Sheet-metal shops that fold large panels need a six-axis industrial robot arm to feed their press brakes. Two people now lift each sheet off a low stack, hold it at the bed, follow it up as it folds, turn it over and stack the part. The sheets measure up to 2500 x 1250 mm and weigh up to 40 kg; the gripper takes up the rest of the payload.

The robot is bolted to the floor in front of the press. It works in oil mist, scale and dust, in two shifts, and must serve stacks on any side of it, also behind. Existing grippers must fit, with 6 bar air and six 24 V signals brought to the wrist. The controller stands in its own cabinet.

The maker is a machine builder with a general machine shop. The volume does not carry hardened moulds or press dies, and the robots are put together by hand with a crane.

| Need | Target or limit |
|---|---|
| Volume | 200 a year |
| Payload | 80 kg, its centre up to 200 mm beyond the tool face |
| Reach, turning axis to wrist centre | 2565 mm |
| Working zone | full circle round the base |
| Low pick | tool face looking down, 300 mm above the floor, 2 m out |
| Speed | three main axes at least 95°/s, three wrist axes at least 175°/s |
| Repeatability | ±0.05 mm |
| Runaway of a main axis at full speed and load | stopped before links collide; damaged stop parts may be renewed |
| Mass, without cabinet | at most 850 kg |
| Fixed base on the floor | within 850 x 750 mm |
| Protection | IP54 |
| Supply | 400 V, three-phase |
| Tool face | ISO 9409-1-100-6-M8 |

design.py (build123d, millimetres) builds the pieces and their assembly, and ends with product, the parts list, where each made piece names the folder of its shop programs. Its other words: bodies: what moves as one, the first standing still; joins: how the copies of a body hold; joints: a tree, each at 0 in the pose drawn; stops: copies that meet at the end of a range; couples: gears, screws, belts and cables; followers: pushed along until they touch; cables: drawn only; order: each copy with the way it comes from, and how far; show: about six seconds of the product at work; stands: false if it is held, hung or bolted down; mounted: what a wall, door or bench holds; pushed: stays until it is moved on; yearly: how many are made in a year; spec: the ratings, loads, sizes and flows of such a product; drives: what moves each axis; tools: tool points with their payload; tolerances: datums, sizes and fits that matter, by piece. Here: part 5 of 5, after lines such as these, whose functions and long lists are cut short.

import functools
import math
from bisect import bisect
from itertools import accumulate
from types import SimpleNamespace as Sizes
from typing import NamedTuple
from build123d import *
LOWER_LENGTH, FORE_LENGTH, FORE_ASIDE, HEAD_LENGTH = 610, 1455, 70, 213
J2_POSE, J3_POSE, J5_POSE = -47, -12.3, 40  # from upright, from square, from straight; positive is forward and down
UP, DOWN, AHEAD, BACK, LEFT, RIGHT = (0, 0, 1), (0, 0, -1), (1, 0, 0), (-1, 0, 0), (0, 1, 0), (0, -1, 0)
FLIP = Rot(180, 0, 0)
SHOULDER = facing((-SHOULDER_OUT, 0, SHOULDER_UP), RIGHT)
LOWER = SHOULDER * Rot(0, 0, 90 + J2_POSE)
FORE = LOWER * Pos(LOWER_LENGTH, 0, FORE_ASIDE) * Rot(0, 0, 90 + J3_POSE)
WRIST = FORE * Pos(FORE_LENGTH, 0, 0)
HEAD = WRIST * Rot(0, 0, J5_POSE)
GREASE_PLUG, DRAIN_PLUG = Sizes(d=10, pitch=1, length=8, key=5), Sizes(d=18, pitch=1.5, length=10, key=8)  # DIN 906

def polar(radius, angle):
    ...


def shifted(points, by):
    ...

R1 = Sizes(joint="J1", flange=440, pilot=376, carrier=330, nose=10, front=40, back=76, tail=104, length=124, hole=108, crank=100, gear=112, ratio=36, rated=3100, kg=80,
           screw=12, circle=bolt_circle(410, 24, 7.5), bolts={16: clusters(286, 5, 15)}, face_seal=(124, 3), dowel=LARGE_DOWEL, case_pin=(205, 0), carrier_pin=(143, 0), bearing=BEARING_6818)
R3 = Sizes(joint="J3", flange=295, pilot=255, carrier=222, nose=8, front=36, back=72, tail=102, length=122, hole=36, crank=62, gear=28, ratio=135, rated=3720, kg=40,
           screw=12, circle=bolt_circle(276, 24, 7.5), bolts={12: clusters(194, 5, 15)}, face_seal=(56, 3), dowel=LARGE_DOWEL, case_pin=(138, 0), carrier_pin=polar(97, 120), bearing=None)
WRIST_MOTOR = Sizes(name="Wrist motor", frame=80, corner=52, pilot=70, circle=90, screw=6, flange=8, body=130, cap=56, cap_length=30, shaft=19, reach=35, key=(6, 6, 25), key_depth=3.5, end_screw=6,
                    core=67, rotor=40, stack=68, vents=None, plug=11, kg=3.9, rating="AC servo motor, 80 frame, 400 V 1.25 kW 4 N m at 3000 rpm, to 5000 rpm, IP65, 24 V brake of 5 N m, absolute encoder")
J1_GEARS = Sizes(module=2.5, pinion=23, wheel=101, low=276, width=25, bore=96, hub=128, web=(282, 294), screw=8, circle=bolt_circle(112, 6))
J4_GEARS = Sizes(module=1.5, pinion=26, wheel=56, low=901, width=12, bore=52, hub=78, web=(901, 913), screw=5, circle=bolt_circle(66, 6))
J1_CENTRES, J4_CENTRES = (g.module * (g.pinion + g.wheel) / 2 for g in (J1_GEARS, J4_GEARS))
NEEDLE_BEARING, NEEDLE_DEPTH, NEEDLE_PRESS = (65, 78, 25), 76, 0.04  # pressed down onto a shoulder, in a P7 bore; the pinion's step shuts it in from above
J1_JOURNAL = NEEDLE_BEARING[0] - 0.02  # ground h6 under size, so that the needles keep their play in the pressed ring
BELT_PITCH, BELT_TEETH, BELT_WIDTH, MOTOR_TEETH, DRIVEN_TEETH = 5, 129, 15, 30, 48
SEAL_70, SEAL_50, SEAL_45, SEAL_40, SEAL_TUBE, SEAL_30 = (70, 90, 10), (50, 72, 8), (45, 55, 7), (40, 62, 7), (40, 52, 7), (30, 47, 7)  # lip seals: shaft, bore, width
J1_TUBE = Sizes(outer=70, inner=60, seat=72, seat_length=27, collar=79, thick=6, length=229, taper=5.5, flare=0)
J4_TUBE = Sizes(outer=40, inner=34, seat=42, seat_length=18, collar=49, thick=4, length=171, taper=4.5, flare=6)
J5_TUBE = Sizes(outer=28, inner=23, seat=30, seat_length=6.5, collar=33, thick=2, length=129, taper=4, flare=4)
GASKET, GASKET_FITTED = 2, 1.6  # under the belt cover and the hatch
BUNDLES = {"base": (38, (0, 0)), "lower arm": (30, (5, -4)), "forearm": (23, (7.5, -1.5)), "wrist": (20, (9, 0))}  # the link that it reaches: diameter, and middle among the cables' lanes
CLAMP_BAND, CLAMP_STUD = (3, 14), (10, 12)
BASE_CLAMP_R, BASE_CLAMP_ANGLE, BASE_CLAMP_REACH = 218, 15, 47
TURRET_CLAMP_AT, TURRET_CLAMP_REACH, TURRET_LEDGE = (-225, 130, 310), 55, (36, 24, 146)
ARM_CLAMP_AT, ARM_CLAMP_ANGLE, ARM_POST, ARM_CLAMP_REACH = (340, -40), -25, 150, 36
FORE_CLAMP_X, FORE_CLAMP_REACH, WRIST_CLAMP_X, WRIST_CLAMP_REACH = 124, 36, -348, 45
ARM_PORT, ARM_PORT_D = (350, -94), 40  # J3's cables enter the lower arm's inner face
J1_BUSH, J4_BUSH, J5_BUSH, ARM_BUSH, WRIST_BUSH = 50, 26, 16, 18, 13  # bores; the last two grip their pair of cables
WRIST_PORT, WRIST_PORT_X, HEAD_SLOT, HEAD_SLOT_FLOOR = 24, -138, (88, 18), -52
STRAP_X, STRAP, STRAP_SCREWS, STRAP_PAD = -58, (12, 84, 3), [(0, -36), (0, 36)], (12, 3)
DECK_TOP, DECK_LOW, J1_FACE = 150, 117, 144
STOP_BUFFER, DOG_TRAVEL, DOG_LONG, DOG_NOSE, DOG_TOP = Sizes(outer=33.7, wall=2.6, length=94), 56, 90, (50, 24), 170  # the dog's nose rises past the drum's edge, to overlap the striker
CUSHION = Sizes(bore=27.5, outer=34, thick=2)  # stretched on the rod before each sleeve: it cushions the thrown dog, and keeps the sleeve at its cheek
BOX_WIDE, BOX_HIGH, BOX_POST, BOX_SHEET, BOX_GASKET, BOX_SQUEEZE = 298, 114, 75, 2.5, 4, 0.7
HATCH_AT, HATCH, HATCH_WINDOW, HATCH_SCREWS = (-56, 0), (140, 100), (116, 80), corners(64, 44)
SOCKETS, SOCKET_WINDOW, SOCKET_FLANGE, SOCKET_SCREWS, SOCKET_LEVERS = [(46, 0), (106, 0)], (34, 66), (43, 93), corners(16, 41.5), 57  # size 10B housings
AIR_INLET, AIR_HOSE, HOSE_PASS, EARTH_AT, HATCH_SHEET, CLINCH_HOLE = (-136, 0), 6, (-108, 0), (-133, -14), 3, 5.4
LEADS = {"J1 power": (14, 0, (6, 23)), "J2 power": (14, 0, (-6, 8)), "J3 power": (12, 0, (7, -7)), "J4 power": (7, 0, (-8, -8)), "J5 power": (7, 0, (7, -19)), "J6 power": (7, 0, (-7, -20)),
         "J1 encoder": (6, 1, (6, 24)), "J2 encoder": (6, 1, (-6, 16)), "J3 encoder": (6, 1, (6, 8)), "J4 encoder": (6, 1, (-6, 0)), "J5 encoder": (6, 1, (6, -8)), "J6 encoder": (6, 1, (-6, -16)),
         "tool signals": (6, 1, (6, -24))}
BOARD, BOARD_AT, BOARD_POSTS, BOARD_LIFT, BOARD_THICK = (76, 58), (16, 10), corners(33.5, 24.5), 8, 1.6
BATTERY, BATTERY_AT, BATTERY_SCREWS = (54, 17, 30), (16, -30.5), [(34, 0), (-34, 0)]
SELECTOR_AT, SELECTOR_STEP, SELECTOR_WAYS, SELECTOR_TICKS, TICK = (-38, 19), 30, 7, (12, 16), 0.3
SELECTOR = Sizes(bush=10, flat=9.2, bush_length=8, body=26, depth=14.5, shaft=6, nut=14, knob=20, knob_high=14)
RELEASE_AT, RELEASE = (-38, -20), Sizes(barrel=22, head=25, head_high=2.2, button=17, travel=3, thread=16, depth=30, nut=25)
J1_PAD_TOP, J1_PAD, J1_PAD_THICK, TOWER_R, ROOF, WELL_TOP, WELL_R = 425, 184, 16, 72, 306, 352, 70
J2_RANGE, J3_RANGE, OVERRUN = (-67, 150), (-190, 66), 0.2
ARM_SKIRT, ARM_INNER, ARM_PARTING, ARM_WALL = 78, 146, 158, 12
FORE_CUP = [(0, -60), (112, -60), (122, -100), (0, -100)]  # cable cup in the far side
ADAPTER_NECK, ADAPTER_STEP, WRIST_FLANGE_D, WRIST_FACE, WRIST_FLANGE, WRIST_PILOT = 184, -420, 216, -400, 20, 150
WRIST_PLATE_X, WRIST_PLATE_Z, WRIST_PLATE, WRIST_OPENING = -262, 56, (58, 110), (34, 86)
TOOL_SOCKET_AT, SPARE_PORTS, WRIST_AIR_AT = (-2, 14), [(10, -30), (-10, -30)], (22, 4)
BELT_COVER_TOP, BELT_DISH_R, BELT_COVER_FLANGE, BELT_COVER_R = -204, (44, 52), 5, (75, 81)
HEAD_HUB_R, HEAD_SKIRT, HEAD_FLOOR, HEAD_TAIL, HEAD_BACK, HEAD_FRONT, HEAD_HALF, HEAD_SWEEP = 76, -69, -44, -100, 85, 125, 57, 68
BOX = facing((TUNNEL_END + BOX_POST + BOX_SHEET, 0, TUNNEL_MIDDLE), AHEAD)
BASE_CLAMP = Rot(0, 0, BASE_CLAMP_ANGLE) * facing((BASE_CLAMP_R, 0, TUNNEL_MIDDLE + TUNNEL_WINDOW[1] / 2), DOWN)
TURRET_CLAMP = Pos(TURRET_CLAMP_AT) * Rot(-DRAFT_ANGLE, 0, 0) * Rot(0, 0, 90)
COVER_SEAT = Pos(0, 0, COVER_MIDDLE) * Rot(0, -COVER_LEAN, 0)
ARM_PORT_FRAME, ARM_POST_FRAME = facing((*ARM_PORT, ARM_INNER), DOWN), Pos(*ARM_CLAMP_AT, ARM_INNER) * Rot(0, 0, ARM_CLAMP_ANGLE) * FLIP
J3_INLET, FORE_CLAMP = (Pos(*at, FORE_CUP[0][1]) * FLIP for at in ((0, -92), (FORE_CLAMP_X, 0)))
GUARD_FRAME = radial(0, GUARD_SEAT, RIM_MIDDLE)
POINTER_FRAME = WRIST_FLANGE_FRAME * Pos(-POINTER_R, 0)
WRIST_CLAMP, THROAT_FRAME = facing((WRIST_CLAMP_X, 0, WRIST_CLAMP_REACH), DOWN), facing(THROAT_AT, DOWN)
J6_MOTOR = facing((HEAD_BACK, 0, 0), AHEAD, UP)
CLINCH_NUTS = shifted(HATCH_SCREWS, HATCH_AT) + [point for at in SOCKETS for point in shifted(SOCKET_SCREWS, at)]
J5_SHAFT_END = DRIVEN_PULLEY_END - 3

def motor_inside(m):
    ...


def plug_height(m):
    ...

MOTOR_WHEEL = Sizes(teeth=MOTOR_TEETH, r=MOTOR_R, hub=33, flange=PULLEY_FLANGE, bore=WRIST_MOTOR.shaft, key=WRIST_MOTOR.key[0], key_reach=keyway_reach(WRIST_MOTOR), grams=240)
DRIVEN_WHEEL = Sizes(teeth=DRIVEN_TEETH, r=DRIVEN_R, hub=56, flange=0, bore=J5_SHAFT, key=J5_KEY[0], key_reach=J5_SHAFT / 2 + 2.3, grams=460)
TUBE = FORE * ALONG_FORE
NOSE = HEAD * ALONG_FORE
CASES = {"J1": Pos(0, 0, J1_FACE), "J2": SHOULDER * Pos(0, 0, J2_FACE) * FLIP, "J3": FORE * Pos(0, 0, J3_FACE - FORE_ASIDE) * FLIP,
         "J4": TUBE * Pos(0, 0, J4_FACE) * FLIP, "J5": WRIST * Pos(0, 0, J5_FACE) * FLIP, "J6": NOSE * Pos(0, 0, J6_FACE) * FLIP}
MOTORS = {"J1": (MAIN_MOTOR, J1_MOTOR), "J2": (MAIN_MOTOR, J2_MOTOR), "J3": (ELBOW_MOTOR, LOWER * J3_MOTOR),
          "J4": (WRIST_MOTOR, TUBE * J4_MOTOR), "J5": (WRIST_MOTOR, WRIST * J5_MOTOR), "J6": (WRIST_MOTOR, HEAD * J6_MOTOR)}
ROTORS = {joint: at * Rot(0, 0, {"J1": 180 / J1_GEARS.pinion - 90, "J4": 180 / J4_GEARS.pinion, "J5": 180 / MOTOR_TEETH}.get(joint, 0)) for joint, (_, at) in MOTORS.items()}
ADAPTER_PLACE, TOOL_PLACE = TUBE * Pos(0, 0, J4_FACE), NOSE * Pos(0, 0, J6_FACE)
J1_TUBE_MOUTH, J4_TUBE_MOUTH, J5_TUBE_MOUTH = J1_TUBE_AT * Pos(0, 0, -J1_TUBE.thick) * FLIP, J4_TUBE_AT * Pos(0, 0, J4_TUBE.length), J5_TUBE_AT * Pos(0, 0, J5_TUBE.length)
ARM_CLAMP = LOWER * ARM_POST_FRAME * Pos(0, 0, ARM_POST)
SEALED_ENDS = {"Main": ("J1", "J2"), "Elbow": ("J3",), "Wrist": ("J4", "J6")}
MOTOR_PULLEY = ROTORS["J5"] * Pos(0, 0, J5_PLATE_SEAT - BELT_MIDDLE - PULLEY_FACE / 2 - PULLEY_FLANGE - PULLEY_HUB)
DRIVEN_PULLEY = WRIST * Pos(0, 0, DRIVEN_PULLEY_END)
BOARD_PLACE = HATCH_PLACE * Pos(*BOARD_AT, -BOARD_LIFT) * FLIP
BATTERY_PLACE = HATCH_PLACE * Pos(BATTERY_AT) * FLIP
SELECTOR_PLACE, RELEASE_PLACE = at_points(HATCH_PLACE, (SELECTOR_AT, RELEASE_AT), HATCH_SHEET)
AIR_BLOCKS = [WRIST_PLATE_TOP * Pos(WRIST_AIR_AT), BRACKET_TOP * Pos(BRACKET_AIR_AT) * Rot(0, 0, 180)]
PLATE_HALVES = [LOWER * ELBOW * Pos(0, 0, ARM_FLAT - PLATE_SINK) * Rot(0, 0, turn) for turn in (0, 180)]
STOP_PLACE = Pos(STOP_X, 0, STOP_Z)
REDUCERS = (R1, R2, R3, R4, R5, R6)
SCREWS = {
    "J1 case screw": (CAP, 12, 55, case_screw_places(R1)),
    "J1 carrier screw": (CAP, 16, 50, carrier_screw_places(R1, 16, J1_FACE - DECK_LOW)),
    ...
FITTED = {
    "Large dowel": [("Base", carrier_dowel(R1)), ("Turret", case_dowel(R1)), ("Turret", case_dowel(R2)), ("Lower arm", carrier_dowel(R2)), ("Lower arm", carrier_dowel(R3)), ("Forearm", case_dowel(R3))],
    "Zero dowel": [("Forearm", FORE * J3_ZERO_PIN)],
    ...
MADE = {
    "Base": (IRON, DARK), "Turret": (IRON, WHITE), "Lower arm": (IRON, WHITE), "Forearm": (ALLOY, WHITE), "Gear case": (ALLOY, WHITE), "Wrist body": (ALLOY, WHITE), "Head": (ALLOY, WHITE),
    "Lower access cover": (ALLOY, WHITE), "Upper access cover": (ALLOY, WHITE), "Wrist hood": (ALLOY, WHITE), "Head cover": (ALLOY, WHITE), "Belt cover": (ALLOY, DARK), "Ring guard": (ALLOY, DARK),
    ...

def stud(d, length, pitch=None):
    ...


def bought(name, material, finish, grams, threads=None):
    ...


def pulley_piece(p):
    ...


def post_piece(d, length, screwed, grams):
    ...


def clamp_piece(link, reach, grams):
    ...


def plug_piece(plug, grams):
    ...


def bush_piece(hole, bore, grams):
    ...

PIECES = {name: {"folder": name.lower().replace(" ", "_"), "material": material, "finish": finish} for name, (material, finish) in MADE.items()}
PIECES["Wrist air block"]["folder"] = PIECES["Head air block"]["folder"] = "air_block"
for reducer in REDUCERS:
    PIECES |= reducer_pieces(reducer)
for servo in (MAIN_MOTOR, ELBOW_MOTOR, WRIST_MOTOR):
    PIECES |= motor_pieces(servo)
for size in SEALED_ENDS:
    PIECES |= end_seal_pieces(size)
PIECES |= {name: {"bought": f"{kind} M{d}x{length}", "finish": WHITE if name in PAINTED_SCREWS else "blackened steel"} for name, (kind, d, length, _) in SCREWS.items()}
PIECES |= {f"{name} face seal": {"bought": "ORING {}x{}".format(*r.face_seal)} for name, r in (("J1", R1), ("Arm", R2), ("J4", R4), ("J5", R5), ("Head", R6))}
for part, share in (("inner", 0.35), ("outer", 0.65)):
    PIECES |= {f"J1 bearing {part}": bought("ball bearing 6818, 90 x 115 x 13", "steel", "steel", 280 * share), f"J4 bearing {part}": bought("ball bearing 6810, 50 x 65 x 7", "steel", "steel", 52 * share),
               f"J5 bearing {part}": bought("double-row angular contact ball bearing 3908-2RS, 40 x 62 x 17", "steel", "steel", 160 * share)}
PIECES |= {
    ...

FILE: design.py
    "Forearm cable clamp": clamp_piece("forearm", FORE_CLAMP_REACH, 75), "Wrist cable clamp": clamp_piece("wrist", WRIST_CLAMP_REACH, 85), "Clamp post": post_piece(CLAMP_STUD[0], ARM_POST, CLAMP_STUD[1], 290),
    "J5 key": bought("parallel key DIN6885 A 5 x 5 x 16, steel C45", "steel C45", "steel", 3),
    "Motor pulley": pulley_piece(MOTOR_WHEEL), "Driven pulley": pulley_piece(DRIVEN_WHEEL), "Set screw": {"bought": "ISO4026 M5x6"},
    "Belt": bought(f"timing belt round-tooth {BELT_PITCH} mm, {BELT_WIDTH} wide, endless, {BELT_PITCH * BELT_TEETH} long, {BELT_TEETH} teeth", "rubber", "black rubber", 33) | {"flexible": True},

    "Grease plug": plug_piece(GREASE_PLUG, 4), "Drain plug": plug_piece(DRAIN_PLUG, 16),
    "Box post": post_piece(6, BOX_POST, 12, 50), "Board post": post_piece(3, BOARD_LIFT, HATCH_SHEET, 1.5),
    "Power socket": bought("heavy-duty connector 10B, panel housing with gasket, IP65, 3 modules of 3 contacts 40 A and 4 contacts 10 A, 690 V, earth", "aluminium", "grey paint", 230),
    "Signal socket": bought("heavy-duty connector 10B, panel housing with gasket, IP65, 42 contacts 250 V 10 A", "aluminium", "grey paint", 200),
    "Battery": bought("encoder battery pack, 2 lithium cells ER14505 with protection, 3.6 V 5.2 Ah, in holder", "plastic", "black plastic", 52),
    "Air union": bought("bulkhead push-in union M12x1, 6 mm tube, 10 bar", "brass", "black plastic", 14, stud(12, 14, 1)),
    "Air fitting": bought("push-in pneumatic fitting M6, 6 mm tube, straight, 10 bar", "brass", "#23233a plastic", 7, stud(6, 6)),
    "Tool socket": bought("tool signal socket, 8 contacts, 30 V 2 A, keyed, panel thread M16 x 1.5", "brass", "#303034 plastic", 22, stud(16, 12, 1.5)),
    "J1 tube bush": bush_piece(J1_TUBE.inner, J1_BUSH, 14), "Well bush": bush_piece(SEAL_70[0] + 4, J1_BUSH, 24), "Arm bush": bush_piece(ARM_PORT_D, ARM_BUSH, 22),
    "J4 tube bush": bush_piece(J4_TUBE.inner, J4_BUSH, 6), "Wrist bush": bush_piece(WRIST_PORT, WRIST_BUSH, 6), "J5 tube bush": bush_piece(J5_TUBE.inner, J5_BUSH, 3),
    "Strap pad": {"bought": "FOOT {}x{}".format(*STRAP_PAD)}, "Dog cushion": bought(f"flat rubber ring {CUSHION.bore} x {CUSHION.outer} x {CUSHION.thick}", "rubber NBR", "black rubber", 0.8),
}


# ---------------------------------------------------------------- bodies, joints and drives
def spot(frame, *at):
    return [round(v, 3) for v in (frame * Pos(*at)).position]


def way(frame, direction=UP):
    return [round(v, 6) for v in (frame * Pos(direction)).position - frame.position]


def copies(name, *numbers):
    return [f"{name}-{k}" for k in numbers or (1,)]


def one(*names):
    return [f"{name}-1" for name in names]


def all_screws(*names):
    return [f"{name} screw-{k + 1}" for name in names for k in range(len(SCREWS[f"{name} screw"][3]))]


def case_parts(joint):
    return [*one(f"{joint} case", f"{joint} output seal", f"{joint} O-ring"), *copies(f"{joint} main bearing", 1, 2)]


def carrier_parts(joint):
    return [f"{joint} carrier-1", *copies(f"{joint} cycloid disc", 1, 2), *copies(f"{joint} crankshaft", 1, 2, 3), *one(f"{joint} input bearing") * (joint in ("J1", "J4"))]


def motor_copy(joint, part, pair=0):
    m = MOTORS[joint][0]
    number = [j for j, (motor, _) in MOTORS.items() if motor is m].index(joint) + 1
    return f"{m.name} {part}-{2 * number - 2 + pair if pair else number}"


def stator_parts(joint):
    return [*(motor_copy(joint, part) for part in ("frame", "stator", "brake", "encoder", "cap")), *(motor_copy(joint, part, k) for part in ("bearing", "plug") for k in (1, 2))]


def rotor_parts(joint):
    return [motor_copy(joint, "rotor"), motor_copy(joint, "key")]


def end_seal(joint):
    return [f"{size} end seal {part}-{joints.index(joint) + 1}" for size, joints in SEALED_ENDS.items() if joint in joints for part in ("ring", "lip")]


def fitted_in(*pieces):
    """Each dowel and plug of these pieces, with its place."""
    return {f"{name}-{k}": at for name, places in FITTED.items() for k, (piece, at) in enumerate(places, 1) if piece in pieces}


J2_BOLTS, J5_WASHERS = copies("J2 carrier bolt", *range(1, 7)), copies("J5 carrier washer", *range(1, 10))
BODIES = {
    "base": ["Base-1"],
    "turret": [*one("Turret", "J1 bearing outer", "J1 wave washer", "J1 pinion bearing", "J2 seal", "Well bush", "Turret cable clamp"), *case_parts("J1"), *case_parts("J2"), *stator_parts("J1"), *stator_parts("J2"), *copies("J1 seal", 1, 2),
               *copies("J2 buffer", 1, 2), *fitted_in("Turret"), *all_screws("J1 case", "J1 motor", "J2 case", "J2 motor", "J2 buffer")],
    "lower arm": [*one("Lower arm", "Shoulder cover", "J3 seal", "Arm bush", "Clamp post", "Arm cable clamp"), *carrier_parts("J2"), *carrier_parts("J3"), *stator_parts("J3"), *copies("Elbow plate", 1, 2),
                  *copies("J3 buffer", 1, 2), *copies("Arm face seal", 1, 2), *fitted_in("Lower arm"), *J2_BOLTS, *all_screws("J2 carrier", "Shoulder cover", "J3 carrier", "J3 motor", "J3 buffer", "Elbow plate")],
    "forearm": [*one("Forearm", "Gear case", "Lower access cover", "Upper access cover", "J4 motor cover", "Ring guard", "J4 bearing outer", "J4 wave washer", "J4 tube seal", "J4 motor seal", "Forearm cable clamp"),
                *case_parts("J3"), *case_parts("J4"), *stator_parts("J4"), *fitted_in("Forearm", "Gear case"),
                *all_screws("J3 case", "Gear case", "J4 motor", "J4 case", "J4 cover", "Access cover", "Guard")],
    "wrist": [*one("Wrist adapter", "J4 tube", "Wrist body", "Wrist hood", "Belt cover", "Wrist plate", "J5 motor plate", "Wrist air block", "Belt", "J5 seal", "Tool socket", "Wrist bush",
                   "Zero pointer", "Belt gasket", "Circlip", "J4 face seal", "J5 bearing outer", "Wrist cable clamp", "J4 tube bush", "Throat cover"),
              *carrier_parts("J4"), *case_parts("J5"), *stator_parts("J5"), *fitted_in("Wrist adapter", "Wrist body"), *copies("Air union", 2, 3), *copies("Air fitting", 1, 2),
              *all_screws("J4 carrier", "Wrist", "J5 case", "J5 motor", "J5 plate", "Belt cover", "Hood toe", "Hood front", "Wrist plate", "Wrist air", "Pointer", "Throat cover")],
    "head": [*one("Head", "J6 motor flange", "Head cover", "Head bracket", "Head air block", "J5 face seal", "Wrist motor seal", "J5 tube", "J5 tube bush", "Cable strap", "Strap pad"),
             *carrier_parts("J5"), *case_parts("J6"), *stator_parts("J6"), *fitted_in("Head", "J6 motor flange"), *copies("Air fitting", 3, 4), *J5_WASHERS,
             *all_screws("J5 carrier", "J6 motor", "J6 case", "Head cover", "Bracket", "Head air", "Strap")],
    "flange": [*one("Tool flange", "Head face seal"), *carrier_parts("J6"), *fitted_in("Tool flange"), *all_screws("J6 carrier")],
    "stop dog": ["Stop dog-1"],
    "selector": one("Selector shaft", "Selector knob"),
    "release": one("Release button"),
    "J1 rotor": [*rotor_parts("J1"), *end_seal("J1"), *one("J1 pinion", "J1 pinion screw")],
    "J1 input": [*one("J1 input gear", "J1 wheel", "J1 bearing inner"), *all_screws("J1 wheel")],
    "J2 rotor": [*rotor_parts("J2"), *end_seal("J2"), *one("J2 input gear", "J2 gear screw")],
    "J3 rotor": [*rotor_parts("J3"), *end_seal("J3"), *one("J3 input gear", "J3 gear screw")],
    "J4 rotor": [*rotor_parts("J4"), *end_seal("J4"), *one("J4 pinion", "J4 pinion screw")],
    "J4 input": [*one("J4 input gear", "J4 wheel", "J4 bearing inner"), *all_screws("J4 wheel")],
    "J5 rotor": [*rotor_parts("J5"), *one("Motor pulley", "Set screw")],
    "J5 input": [*one("J5 input gear", "J5 key", "Driven pulley", "J5 bearing inner", "Shaft circlip", "J5 tube seal"), "Set screw-2"],
    "J6 rotor": [*rotor_parts("J6"), *end_seal("J6"), *one("J6 input gear", "J6 gear screw")],
}
PRESSED = {
    "Base-1": one("J1 tube"), "J1 tube-1": one("J1 tube bush"), "Connector box-1": copies("Clinch nut", *range(1, len(CLINCH_NUTS) + 1)),
    "Stop rod-1": copies("Dog cushion", 1, 3), "Stop rod-2": copies("Dog cushion", 2, 4),
    "Turret-1": [*one("J1 pinion bearing", "J2 seal", "Well bush"), *copies("J1 seal", 1, 2)], "J1 input gear-1": one("J1 bearing inner"),
    "Lower arm-1": one("J3 seal", "Arm bush"), "Gear case-1": one("J4 tube seal", "J4 motor seal"), "J4 input gear-1": one("J4 bearing inner"),
    "Wrist adapter-1": one("J4 tube"), "J4 tube-1": one("J4 tube bush"), "Wrist body-1": one("J5 seal", "Wrist bush"), "J5 input gear-1": one("J5 bearing inner", "J5 tube seal"),
    "J6 motor flange-1": one("Wrist motor seal"), "Head-1": one("J5 tube"), "J5 tube-1": one("J5 tube bush"),
}
JOINS = [[inner, outer, "press"] for outer, inside in PRESSED.items() for inner in inside]
JOINS += [["Circlip-1", "Wrist body-1", "snap"], ["Shaft circlip-1", "J5 input gear-1", "snap"], ["Strap pad-1", "Cable strap-1", "glue"]]
JOINS += [[copy, f"{piece}-1", "press"] for piece in MADE for copy in fitted_in(piece) if "dowel" in copy]

# axis: on, moves, frame, range, angle as drawn, degrees a second, rated and peak torque
# Rated is the motor's torque by the ratio at 85 per cent, on J1 the reducer's own rating. Each speed is 3000 rpm at the motor, but for 4850 on J4 and 4000 on J5.
# J4 and J5 hold 80 kg at their rated torque with its centre 250 mm beyond the flange. The controller keeps every range; behind it J1, J2 and J3 have a buffered stop at each end.
AXES = {
    "J1": ("base", "turret", Pos(), (-185, 185), 0, 114, 3100, 7800),
    "J2": ("turret", "lower arm", SHOULDER, J2_RANGE, J2_POSE, 108, 4500, 11000),
    "J3": ("lower arm", "forearm", FORE, J3_RANGE, J3_POSE, 133, 2450, 6500),
    "J4": ("forearm", "wrist", ADAPTER_PLACE, (-200, 200), 0, 255, 385, 1000),
    "J5": ("wrist", "head", WRIST, (-130, 130), J5_POSE, 197, 410, 1000),
    "J6": ("head", "flange", TOOL_PLACE, (-360, 360), 0, 285, 210, 600),
}
CASE_ON = {"J1": "turret", "J2": "turret", "J3": "forearm", "J4": "forearm", "J5": "wrist", "J6": "head"}
INPUTS = {"J1": "J1 input", "J2": "J2 rotor", "J3": "J3 rotor", "J4": "J4 input", "J5": "J5 input", "J6": "J6 rotor"}


def hinge(name, on, moves, frame, axis):
    return {"name": name, "type": "hinge", "on": on, "moves": moves, "at": spot(frame), "axis": way(axis)}


JOINTS = [hinge(name, on, moves, frame, frame) | {"range": [round(end - pose, 1) for end in span]} for name, (on, moves, frame, span, pose, *_) in AXES.items()]
JOINTS += [hinge(f"{name} rotor", CASE_ON[name], f"{name} rotor", MOTORS[name][1], AXES[name][2]) for name in AXES]
JOINTS += [hinge(f"{name} input", CASE_ON[name], f"{name} input", CASES[name], AXES[name][2]) for name in ("J1", "J4", "J5")]
JOINTS += [{"name": "stop dog", "type": "slide", "on": "base", "moves": "stop dog", "at": spot(STOP_PLACE), "axis": list(LEFT), "range": [-DOG_TRAVEL, DOG_TRAVEL]}]
JOINTS += [hinge("selector", "base", "selector", SELECTOR_PLACE, SELECTOR_PLACE * FLIP) | {"range": [0, SELECTOR_STEP * (SELECTOR_WAYS - 1)], "holds_by": one("Selector shaft", "Selector body")},
           {"name": "release", "type": "slide", "on": "base", "moves": "release", "at": spot(RELEASE_PLACE), "axis": way(RELEASE_PLACE, DOWN), "range": [0, RELEASE.travel]}]
STOPS = [{"joint": "stop dog", "at": side * DOG_TRAVEL, "between": ["Stop dog-1", cushion]} for side, cushion in ((1, "Dog cushion-1"), (-1, "Dog cushion-3"))]
STOPS += [{"joint": name, "at": round(AXES[name][3][end] - AXES[name][4], 1), "between": [link, f"{name} buffer-{2 - end}"]} for name, link in (("J2", "Lower arm-1"), ("J3", "Forearm-1")) for end in (1, 0)]
# a reducer's ratio counts from its case; where the case is the output, the input turns against the axis
COUPLES = [{"follows": INPUTS[r.joint], "drive": r.joint, "ratio": -r.ratio if r in (R1, R3) else r.ratio, "between": one(f"{r.joint} input gear", f"{r.joint} crankshaft"), "unit": True} for r in REDUCERS]
COUPLES += [{"follows": f"{name} rotor", "drive": f"{name} input", "ratio": -gears.wheel / gears.pinion, "between": one(f"{name} pinion", f"{name} wheel")} for name, gears in (("J1", J1_GEARS), ("J4", J4_GEARS))]
COUPLES += [{"follows": "J5 rotor", "drive": "J5 input", "between": one("Motor pulley", "Driven pulley"), "belt": "Belt-1"}]
DRIVES = [{"joint": name, "by": [motor_copy(name, "stator"), motor_copy(name, "rotor")], "rated": rated, "peak": peak, "speed": speed, "brake": True} for name, (*_, speed, rated, peak) in AXES.items()]


# ---------------------------------------------------------------- order of assembly
def put(names, frame=None, direction=UP, travel=300):
    names = one(names) if isinstance(names, str) else names
    return {"put": names} | ({"from": way(frame, direction), "travel": travel} if frame is not None else {})


def along(names, frame, *moves):
    return put(names) | {"path": [way(frame, move) for move in moves]}


def screw_in(name, *numbers, travel=0):
    """Screws that go in side by side."""
    _, d, length, places = SCREWS[f"{name} screw"]
    return put(copies(f"{name} screw", *numbers) if numbers else all_screws(name), places[numbers[0] - 1 if numbers else 0], travel=travel or length + d)


def group(name, steps, frame, direction=UP, travel=500):
    return [{"group": name, "steps": steps}, put([f"@{name}"], frame, direction, travel)]


def reducer_unit(joint):
    return [*case_parts(joint), *carrier_parts(joint)]


def motor_unit(joint):
    """A motor with the key in its shaft."""
    return [put([*stator_parts(joint), motor_copy(joint, "rotor")]), put([motor_copy(joint, "key")], ROTORS[joint], AHEAD, 30)]


def geared_motor(joint, gear_name, screw):
    return group(f"{joint} motor", [*motor_unit(joint), put(gear_name, ROTORS[joint]), put(end_seal(joint), ROTORS[joint], travel=20), screw_in(screw)], ROTORS[joint], DOWN) + [screw_in(f"{joint} motor", travel=300)]


def prepared(piece):
    """A piece, and its dowels and plugs."""
    return [put(piece), *(put([copy], at, travel=30) for copy, at in fitted_in(piece).items())]


def buffers(name):
    """Each cup of an axis, and its screw."""
    return [step for k, at in enumerate(SCREWS[f"{name} screw"][3], 1) for step in (put(copies(name, k), at, travel=40), screw_in(name, k, travel=40))]


def air_block(number, screw):
    return [put(f"{screw} block", AIR_BLOCKS[number - 1], travel=40), screw_in(screw), put(copies("Air fitting", 2 * number - 1, 2 * number), AIR_BLOCKS[number - 1], AHEAD, 10)]


FLOOR = Pos()
# Each ball bearing is pressed onto its shaft by its inner ring, on the bench; shaft and bearing then slide into the housing.
TURRET_STEPS = [
    *prepared("Turret"), put("J1 pinion bearing", FLOOR), put(["J1 seal-2"], FLOOR, DOWN), put("J1 wave washer", FLOOR, DOWN),
    *group("J1 reducer", [put([*reducer_unit("J1"), "J1 input gear-1"]), put("J1 wheel", FLOOR), screw_in("J1 wheel"), put(one("J1 bearing inner", "J1 bearing outer"), FLOOR)], FLOOR, DOWN), screw_in("J1 case"),
    put("J1 seal", FLOOR), put("J2 seal", SHOULDER, DOWN), *buffers("J2 buffer"), put("Turret cable clamp", TURRET_CLAMP, travel=30)]
LOWER_ARM_STEPS = [*prepared("Lower arm"), *buffers("J3 buffer")]
FOREARM_STEPS = [*prepared("Forearm"), put(reducer_unit("J3"), FORE), screw_in("J3 case"), put("Forearm cable clamp", FORE * FORE_CLAMP, travel=60)]
# To change the J4 motor, its outer screws are reached under its cover and its inner ones under the access covers; it draws back 50 mm with its pinion, and lifts out. No other joint is opened.
GEAR_CASE_STEPS = [*prepared("Gear case"), put("J4 tube seal", TUBE), put("J4 motor seal", TUBE, DOWN), *geared_motor("J4", "J4 pinion", "J4 pinion")]
J4_REDUCER_STEPS = [put([*reducer_unit("J4"), "J4 input gear-1"]), put("J4 wheel", TUBE, DOWN), screw_in("J4 wheel"), put(one("J4 bearing inner", "J4 bearing outer"), TUBE, DOWN)]
J5_MOTOR_STEPS = [*motor_unit("J5"), put("J5 motor plate", WRIST, DOWN), screw_in("J5 motor", travel=200), put("Motor pulley", WRIST, DOWN), put("Set screw", MOTOR_PULLEY, LEFT, 40)]
J6_DRIVE_STEPS = [*prepared("J6 motor flange"), put("Wrist motor seal", NOSE), *geared_motor("J6", "J6 input gear", "J6 gear")]
WRIST_STEPS = [
    *prepared("Wrist body"), put("J5 seal", WRIST, DOWN), put("Zero pointer", WRIST * POINTER_FRAME), screw_in("Pointer"), put("Wrist cable clamp", WRIST * WRIST_CLAMP),
    put(reducer_unit("J5"), WRIST), screw_in("J5 case"),
    *group("J5 input", [put("J5 input gear"), put(one("J5 bearing inner", "J5 bearing outer"), WRIST, DOWN), put("Shaft circlip", WRIST, DOWN, 60)], WRIST, DOWN), put("Circlip", WRIST, DOWN, 60),
    put("J5 key", WRIST, AHEAD, 30), put("Driven pulley", WRIST, DOWN), put(["Set screw-2"], DRIVEN_PULLEY, LEFT, 40),
    *group("J5 motor", J5_MOTOR_STEPS, WRIST, DOWN), screw_in("J5 plate"),
    put("Belt") | {"in_place": "wound"}]  # it is hooked over the flanged pulley and slid onto the plain one; the slots of the motor plate then tension it
HATCH_STEPS = [put("Hatch"), put(copies("Board post", 1, 2, 3, 4), BOARD_PLACE, travel=20), put("Service board", BOARD_PLACE, travel=40), screw_in("Board"),
               put("Battery", BATTERY_PLACE, travel=40), screw_in("Battery"), put(one("Release body", "Release button"), BOX, travel=60), put("Release nut", BOX, DOWN, 60),
               put(one("Selector body", "Selector shaft"), BOX, DOWN, 60), put("Selector nut", BOX, travel=30), put("Selector knob", BOX, travel=30)]
ORDER = [
    *prepared("Base"), put("J1 tube", FLOOR, DOWN, 400), put("Base cable clamp", BASE_CLAMP), put("J1 face seal", FLOOR),
    put("Stop dog", FLOOR), put(copies("J1 buffer", 1, 2, 3, 4), FLOOR), put(copies("Dog cushion", 1, 2, 3, 4), FLOOR), put(copies("Stop rod", 1, 2), FLOOR, LEFT, 500), put(copies("Rod lock", 1, 2), FLOOR, travel=20),
    *group("turret", TURRET_STEPS, FLOOR), screw_in("J1 carrier"), *geared_motor("J1", "J1 pinion", "J1 pinion"),
    put(reducer_unit("J2"), SHOULDER), screw_in("J2 case"), *geared_motor("J2", "J2 input gear", "J2 gear"),
    put("Arm face seal", SHOULDER), *group("lower arm", LOWER_ARM_STEPS, SHOULDER), screw_in("J2 carrier"), put(J2_BOLTS, SHOULDER, travel=200), put("Shoulder cover", LOWER * COVER_SEAT), screw_in("Shoulder cover"),
    {"group": "forearm", "steps": FOREARM_STEPS}, put(["Arm face seal-2"], FORE, DOWN, 30), along(["@forearm"], FORE, (0, 0, -24), (500, 0, 0)), screw_in("J3 carrier"),
    put("J3 seal", FORE), *geared_motor("J3", "J3 input gear", "J3 gear"), put("Clamp post", ARM_CLAMP, travel=30), put("Arm cable clamp", ARM_CLAMP, travel=30),
    *group("gear case", GEAR_CASE_STEPS, TUBE), screw_in("Gear case"), put("J4 wave washer", TUBE), *group("J4 reducer", J4_REDUCER_STEPS, TUBE), screw_in("J4 case"),
    put("J4 face seal", TUBE), *group("adapter", [*prepared("Wrist adapter"), put("J4 tube", TUBE)], TUBE), screw_in("J4 carrier"),
    *group("wrist", WRIST_STEPS, TUBE), screw_in("Wrist", travel=600),
    # The harness comes as a tested loom, with the connector box, its sockets and its gasket. It is drawn in from the base, motor plugs first and one behind another, while every clamp stands open and no bush is in.
    # J6's cables leave by the cheek's port, the wrist's clamp is shut through the throat's window, and the split bushes and the covers close round the rest.
    put(copies("Box post", 1, 2, 3, 4), BOX, travel=40), put("Box gasket", BOX), put("Earth terminal", BOX), screw_in("Earth"),
    *group("box", [put("Connector box"), put(PRESSED["Connector box-1"], BOX, DOWN, 100), put(one("Power socket", "Signal socket", "Air union"), BOX, travel=60), screw_in("Socket")], BOX), screw_in("Box"),
    put("J1 tube bush", J1_TUBE_MOUTH, travel=30), put("Well bush", FLOOR, travel=20), put("Arm bush", LOWER * ARM_PORT_FRAME, travel=30), along("J4 tube bush", FORE, (-40, 0, 0), (0, 0, 8), (0, 150, 0)),
    *(along(copies("Elbow plate", k), at, (0, 0, 25), (110, 0, 0), (0, 0, 300)) for k, at in enumerate(PLATE_HALVES, 1)), screw_in("Elbow plate"),
    put("Throat cover", WRIST, DOWN), screw_in("Throat cover"), put("Wrist bush", WRIST, DOWN, 60), put("Wrist hood", WRIST), screw_in("Hood toe"), screw_in("Hood front"),
    put("J5 face seal", WRIST), *group("head", [*prepared("Head"), put("J5 tube", WRIST)], WRIST), put(J5_WASHERS, WRIST, travel=200), screw_in("J5 carrier"), put("J5 tube seal", WRIST, DOWN, 40),
    # They then rise through the J5 tube, the narrowest way: its bore of 23 passes a plug of 16 x 11 beside the other cable.
    put("J5 tube bush", WRIST, DOWN, 60), *group("strap", [put("Cable strap"), put("Strap pad", HEAD, DOWN, 20)], HEAD), screw_in("Strap"), *group("J6 drive", J6_DRIVE_STEPS, NOSE),
    put(reducer_unit("J6"), NOSE), screw_in("J6 case"), put("Head face seal", NOSE), *group("tool flange", prepared("Tool flange"), NOSE), screw_in("J6 carrier"),
    put("Belt gasket", WRIST, DOWN), put("Belt cover", WRIST, DOWN), screw_in("Belt cover"), put("Head cover", HEAD), screw_in("Head cover"),
    put("Head bracket", HEAD), screw_in("Bracket"), *air_block(2, "Head air"),
    put("Wrist plate", WRIST), screw_in("Wrist plate"), put(["Tool socket-1", *copies("Air union", 2, 3)], WRIST, travel=40), *air_block(1, "Wrist air"),
    put("J4 motor cover", FORE, DOWN), screw_in("J4 cover"), put("Lower access cover", FORE, LEFT), screw_in("Access cover", 1, 2), put("Upper access cover", FORE, RIGHT), screw_in("Access cover", 3, 4),
    put("Ring guard", TUBE * GUARD_FRAME), screw_in("Guard"), put("Hatch gasket", BOX), *group("hatch", HATCH_STEPS, BOX), screw_in("Hatch"),
]


# ---------------------------------------------------------------- show
def move(seconds, *angles):
    """To these angles of J1 to J6, as the controller counts them."""
    return {"move": {name: round(angle - axis[4], 1) for (name, axis), angle in zip(AXES.items(), angles)}, "seconds": seconds}


SHOW = [move(1.6, -60, 30, -12, 0, 72, -60),  # picks a blank from the stack
        move(1.8, 0, 5, 0, 180, 95, 90),  # turns it over and lays it on the die
        move(1.0, 0, 18, -32, 180, 40, 90),  # follows the bend upward
        move(1.8, 65, 25, -14, 0, 79, 245),  # stacks the part
        move(1.4, 0, J2_POSE, J3_POSE, 0, J5_POSE, 0)]

# ---------------------------------------------------------------- harness
def run(body, frame, radius, *corners):
    """Stations (body, point, direction) on straight lines from corner to corner, joined by arcs."""
    points = [(frame * Pos(corner)).position for corner in corners]
    ways = [(b - a).normalized() for a, b in zip(points, points[1:])]
    stations = [(points[0], ways[0])]
    for corner, a, b in zip(points[1:], ways, ways[1:]):
        half = math.radians(a.get_angle(b)) / 2
        middle = [(corner + (b - a).normalized() * radius * (1 / math.cos(half) - 1), (a + b).normalized())] * (half > 0.4)
        stations += [(corner - a * radius * math.tan(half), a), *middle, (corner + b * radius * math.tan(half), b)]
    stations.append((points[-1], ways[-1]))
    return [(body, *station) for station, after in zip(stations, [*stations[1:], None]) if not after or (after[0] - station[0]).length > 1.5]


def end(body, frame, point, direction):
    return [(body, (frame * Pos(point)).position, Vector(way(frame, direction)))]


def cable(d, stations, finish="black rubber"):
    return {"d": d, "finish": finish, "through": [[body, [round(v, 1) for v in point], [round(v, 3) for v in direction]] for body, point, direction in stations]}


def motor_end(body, joint, plug, angled=False):
    """The mouth of a large motor's power plug (0) or encoder plug (1)."""
    m, at = MOTORS[joint]
    return end(body, at * motor_inside(m).plugs[plug], *(((0, -0.38 * m.plug, m.plug), LEFT) if angled else ((0, 0, plug_height(m)), DOWN)))


def across(body, clamp, reach):
    """Straight through a clamp's band."""
    return run(body, clamp, 0, (-CLAMP_BAND[1] / 2 - 1, 0, reach), (CLAMP_BAND[1] / 2 + 1, 0, reach))


BASE_LEVEL, TURRET_LEVEL, ARM_LEVEL, FORE_LEVEL = spot(BASE_CLAMP, 0, 0, BASE_CLAMP_REACH)[2], TURRET_CLAMP_AT[2] + TURRET_CLAMP_REACH, ARM_INNER - ARM_POST - ARM_CLAMP_REACH, FORE_CUP[0][1] - FORE_CLAMP_REACH
LOOP_X = TURRET_CLAMP_AT[0]
# The loop that J2 draws out hangs on the far side of the neck, in a corrugated sleeve.
J2_LOOP = run("turret", FLOOR, 97, (LOOP_X, 225, 374), (LOOP_X, 425, 410), (-255, 425, 190), (-345, 135, 200), (-335, 130, 420), (-318, 70, 495))
# The trunk, by the link that each leg reaches, but the first, from base to turret, by the link that it leaves; cables branch off where a leg ends. They are rated for a twist of 360 degrees a metre: J1 asks 230 between its clamps, J4 210, and J5 330.
TRUNK = {
    "base": run("base", FLOOR, 56, (*polar(BASE_CLAMP_R + 10, BASE_CLAMP_ANGLE), BASE_LEVEL), (0, 0, BASE_LEVEL), (0, 0, DECK_LOW + 6))
    + run("turret", FLOOR, 56, (0, 0, WELL_TOP - 12), (0, 0, 432), (-140, 0, TURRET_LEVEL + 2), (LOOP_X, 0, TURRET_LEVEL), (LOOP_X, 100, TURRET_LEVEL)) + across("turret", TURRET_CLAMP, TURRET_CLAMP_REACH),
    "lower arm": J2_LOOP + across("lower arm", ARM_CLAMP, ARM_CLAMP_REACH),
    "forearm": run("lower arm", LOWER, 60, (385, -65, ARM_LEVEL), (440, -90, ARM_LEVEL), (580, -112, -38), (596, -60, -38))
    + run("forearm", FORE, 60, (0, 0, -106), (70, 0, FORE_LEVEL), (160, 0, FORE_LEVEL), (280, 0, -24), (560, 0, -6), (630, 0, 10)),
    "wrist": run("forearm", FORE, 60, (670, 0, 14), (790, 0, 14), (835, 0, 0), (856, 0, 0)) + end("wrist", WRIST, (WRIST_FACE - 6, 0, 0), AHEAD) + across("wrist", WRIST * WRIST_CLAMP, WRIST_CLAMP_REACH),
}
SOCKET_BACK, BOARD_PLUGS = -16, GASKET_FITTED - BOARD_LIFT - 12
CONTROLS_X, SELECTOR_BACK, RELEASE_BACK = HATCH_AT[0] + SELECTOR_AT[0], GASKET_FITTED - SELECTOR.depth, GASKET_FITTED + HATCH_SHEET - RELEASE.depth
PORT_X, PORT_Y = ARM_PORT

def to_head(y, radius, plug):
    """Down through the cheek's floor, along under the belt cover, up the J5 axis, and round the J6 motor's cap to a plug; y is the cable's place in bushes and tube."""
    front, low, slot, back = WRIST_PORT_X - 22, BELT_COVER_TOP + 8, HEAD_SLOT_FLOOR + 3.5, HEAD_TAIL + 11
    x, _, z = spot(J6_MOTOR * motor_inside(WRIST_MOTOR).plugs[plug], -11, 0, WRIST_MOTOR.plug / 2)
    return (run("wrist", WRIST, radius, (-262, -44, 17 + y), (front, -44, 17 + y), (front, y - 12, -52), (WRIST_PORT_X, y, -94), (WRIST_PORT_X, y, low), (0, y, low), (0, y, J5_SHAFT_END + 6))
            + end("head", HEAD, (4, y, -100), UP) + run("head", HEAD, radius, (6, y, -72), (6, y, slot + 2.5), (-22, y, slot + 2.5))
            + run("head", HEAD, radius, (STRAP_X + 8, y, slot), (back, y, slot), (back, y, z), (x, y, z)))


# name: lane in the trunk, the last leg that it takes, and the way from there to its plug
HARNESS = {
    "J1 power": ((-3, 11.5), "base", run("turret", FLOOR, 45, (-226, 155, 377), (-224, 215, 380), (-215, J1_CENTRES, 550), (-150, J1_CENTRES, 550)) + motor_end("turret", "J1", 0)),
    "J1 encoder": ((-8.5, -13), "base", run("turret", FLOOR, 24, (-235, 152, 352), (-232, 185, 340), (-175, 205, 340), (-160, J1_CENTRES, 639), (-115, J1_CENTRES, 639)) + motor_end("turret", "J1", 1)),
    "J2 power": ((-12, 1), "base", run("turret", FLOOR, 45, (-238, 155, 367), (-245, 220, 365), (-370, 220, 230), (-440, 220, 230)) + motor_end("turret", "J2", 0, angled=True)),
    "J2 encoder": ((-13, -9), "base", run("turret", FLOOR, 24, (-240, 155, 357), (-250, 225, 340), (-380, 309, 264), (-460, 309, 264)) + motor_end("turret", "J2", 1, angled=True)),
    "J3 power": ((0, -11.5), "lower arm", run("lower arm", LOWER, 38, (359, -46, -49), (414, -72, -49), (PORT_X + 3, PORT_Y, 70), (PORT_X + 3, PORT_Y, 204), (430, 5, 204), (500, 5, 204), (530, 5, 240), (530, 5, 284), (452, 0, 284),
                                             (452, 0, 361), (495, 0, 361)) + motor_end("lower arm", "J3", 0)),
    "J3 encoder": ((9, -13), "lower arm", run("lower arm", LOWER, 22, (354, -54, -47), (386, -72, -47), (PORT_X - 6, PORT_Y, 70), (PORT_X - 6, PORT_Y, 216), (430, -7, 216), (506, -7, 206), (530, -7, 240), (530, -7, 290), (492, -24, 330),
                                             (492, -24, 400), (492, 0, 452), (520, 0, 452)) + motor_end("lower arm", "J3", 1)),
    "J4 power": ((14, -5.5), "forearm", run("forearm", FORE, 30, (700, 0, -9), (745, 0, -9), (760, 0, -15), (775, 0, -15))),
    "J4 encoder": ((0, 2), "forearm", end("forearm", FORE, (716, 0, -27), AHEAD)),
    "J5 power": ((9.5, -0.5), "wrist", run("wrist", WRIST, 22, (-262, 42, 12), (-179, 42, 12), (-179, 42, -41), (-179, 8, -41))),
    "J5 encoder": ((12, 5.5), "wrist", run("wrist", WRIST, 19, (-262, 41, 24), (-191, 41, 24), (-191, 8, 24))),
    "J6 power": ((5.5, 5), "wrist", to_head(3.2, 21.5, 0)),
    "J6 encoder": ((3.5, -3), "wrist", to_head(-3.4, 18, 1)),
    "tool signals": ((8, -7), "wrist", run("wrist", WRIST, 19, (-290, TOOL_SOCKET_AT[1], 18), (WRIST_PLATE_X + TOOL_SOCKET_AT[0], TOOL_SOCKET_AT[1], 18), (WRIST_PLATE_X + TOOL_SOCKET_AT[0], TOOL_SOCKET_AT[1], 48))),
}
AIR_LANE, AIR_WAY = (15.5, 0.5), run("wrist", WRIST, 19, (-285, SPARE_PORTS[1][1], 22), (WRIST_PLATE_X + SPARE_PORTS[1][0], SPARE_PORTS[1][1], 22), (WRIST_PLATE_X + SPARE_PORTS[1][0], SPARE_PORTS[1][1], 46))


def trunk(lane, last):
    """The way of one cable of the bundle, which is packed anew wherever others have left it."""
    side, stations = Vector(LEFT), []
    for link, leg in TRUNK.items():
        aside, up = (a - b for a, b in zip(lane, BUNDLES[link][1]))
        for body, point, direction in leg:
            side = (side - direction * side.dot(direction)).normalized()
            stations.append((body, point + side * aside + side.cross(direction) * up, direction))
        if link == last:
            return stations


def lead(name):
    """From its socket straight through the gasket, along the trunk and to its plug."""
    (d, socket, pin), (lane, last, tail) = LEADS[name], HARNESS[name]
    return cable(d, run("base", BOX * Pos(SOCKETS[socket]), 0, (*pin, SOCKET_BACK), (*pin, -BOX_POST - 6)) + trunk(lane, last) + tail)


def board_lead(d, start, socket, pin, depth):
    """From a plug of the service board across the box to a socket, past the cables of the harness."""
    (x, y), (u, v) = start, shifted([pin], SOCKETS[socket])[0]
    past = [(SOCKETS[0][0], math.copysign(40, v), -depth)] * socket
    return cable(d, run("base", BOX, 3.2 * d, (x, y, BOARD_PLUGS), (x, y, -depth), *past, (u, v, -depth), (u, v, SOCKET_BACK)))


CABLES = [lead(name) for name in HARNESS]
CABLES += [cable(AIR_HOSE, run("base", BOX, 19, (*AIR_INLET, -14), (*AIR_INLET, -28), (*HOSE_PASS, -56), (*HOSE_PASS, -BOX_POST - 28), (0, 0, -BOX_POST - 55)) + trunk(AIR_LANE, "wrist") + AIR_WAY, "blue plastic"),
           cable(BUNDLES["lower arm"][0] + 2, J2_LOOP, "black plastic"),
           board_lead(8, (-40, 20), 0, (-9, 24), 62), board_lead(4, (-52, -14), 0, (0, -28), 56), board_lead(6, (-40, 33), 1, (-6, 27), 42), board_lead(3, (-15.5, -14), 1, (-6, -27), 40),
           cable(4, run("base", BOX, 13, (44, 31, SOCKET_BACK), (44, 33, -54), (EARTH_AT[0], 32, -54), (EARTH_AT[0], 16, -74.7), (EARTH_AT[0], EARTH_AT[1] + 18.4, -74.7)), "#9acd32 plastic"),
           cable(2.5, run("base", BOX, 8, (-26, -31, GASKET_FITTED - BATTERY[2]), (-26, -31, -39), (-26, -14, -39), (-26, -14, BOARD_PLUGS + 4))),
           cable(5, run("base", BOX, 16, (-41, -5, BOARD_PLUGS), (-41, -5, -38), (CONTROLS_X + 6, SELECTOR_AT[1], -38), (CONTROLS_X + 6, SELECTOR_AT[1], SELECTOR_BACK))),
           cable(3.5, run("base", BOX, 11, (CONTROLS_X, SELECTOR_AT[1] - 6, SELECTOR_BACK), (CONTROLS_X, SELECTOR_AT[1] - 6, -45), (CONTROLS_X, RELEASE_AT[1], -45), (CONTROLS_X, RELEASE_AT[1], RELEASE_BACK)))]

product = {
    "name": "Six-axis sheet-bending robot, 80 kg, 2565 mm", "yearly": 200, "pieces": PIECES, "bodies": BODIES,
    "joins": JOINS, "joints": JOINTS, "couples": COUPLES, "drives": DRIVES, "stops": STOPS,
    "followers": [{"joint": "stop dog", "between": one("Stop dog", "Turret"), "pushed": True}],
    "tools": [{"on": "Tool flange-1", "at": spot(HEAD, HEAD_LENGTH, 0, 0), "payload_kg": 80}],
    # The controller stands in a cabinet of its own, on 400 V three-phase; its leads end at the two sockets of the base.
    # Motors: 400 V from its six servo drives, by the power socket and each axis' power cable. J1 and J2 take 16 A, 39 A at peak, on 4 mm2; J3 11 A and 33 A on 2.5 mm2; J4 to J6 3.3 A and 10 A on 0.75 mm2. Fuses and overload trips are the cabinet's.
    # Brakes: 24 V, 3 A in all, from six relay outputs by the signal socket to plug J3 of the service board, and from its plug J4 on a pair in each power cable. A 33 V suppressor lies across each coil, so that the brake closes at once.
    # Brake release: 24 V by the power socket to plug J1 of the board, behind a 4 A fuse. It is dead in operation: a key switch in the cabinet feeds it only while the drives' contactor is open.
    # From plug J5 it runs through the push button to the selector, and from there back to one brake's diode, 0.8 A at most. Both are contacts on the outside of the shut hatch; no two brakes can open together.
    # Encoders: 5 V, 0.15 A each, and their serial lines, from the drives by the signal socket and each axis' encoder cable. The battery gives them 3.6 V, 0.3 mA, through the service board while the mains are off.
    # Tool: 24 V, 1.5 A and six signals from the controller's I/O, by the signal socket to the tool socket. Air: 6 bar from the union in the box to one union in the wrist plate; the other is a spare, and the gripper brings its own hoses.
    # Earth: from the power socket's earth contact a 4 mm2 wire runs to the base's earth screw, and a core in each power cable to the motor's frame and its link. The sockets' housings earth the box.
    # The stop buttons of cabinet and pendant open the drives' contactor and the brake supply, so that the spring brakes close.
    "cables": CABLES, "order": ORDER, "show": SHOW, "stands": False, "mounted": ["Base-1"],
    # IP54 holds for what must stay clean: motors, plugs, reducers, belt and connector box are sealed; the hollow links round the harness are only covered.
    "spec": {"grams": 730000, "volts": 400, "ip": 54, "mates": [["Tool flange-1", "PCD 100"]]},
    "tolerances": {"J1 pinion": {"features": [{"at": [J1_JOURNAL / 2, 0, NEEDLE_DEPTH + NEEDLE_BEARING[2] / 2], "size": "h6", "ra": 0.2}]}},
}
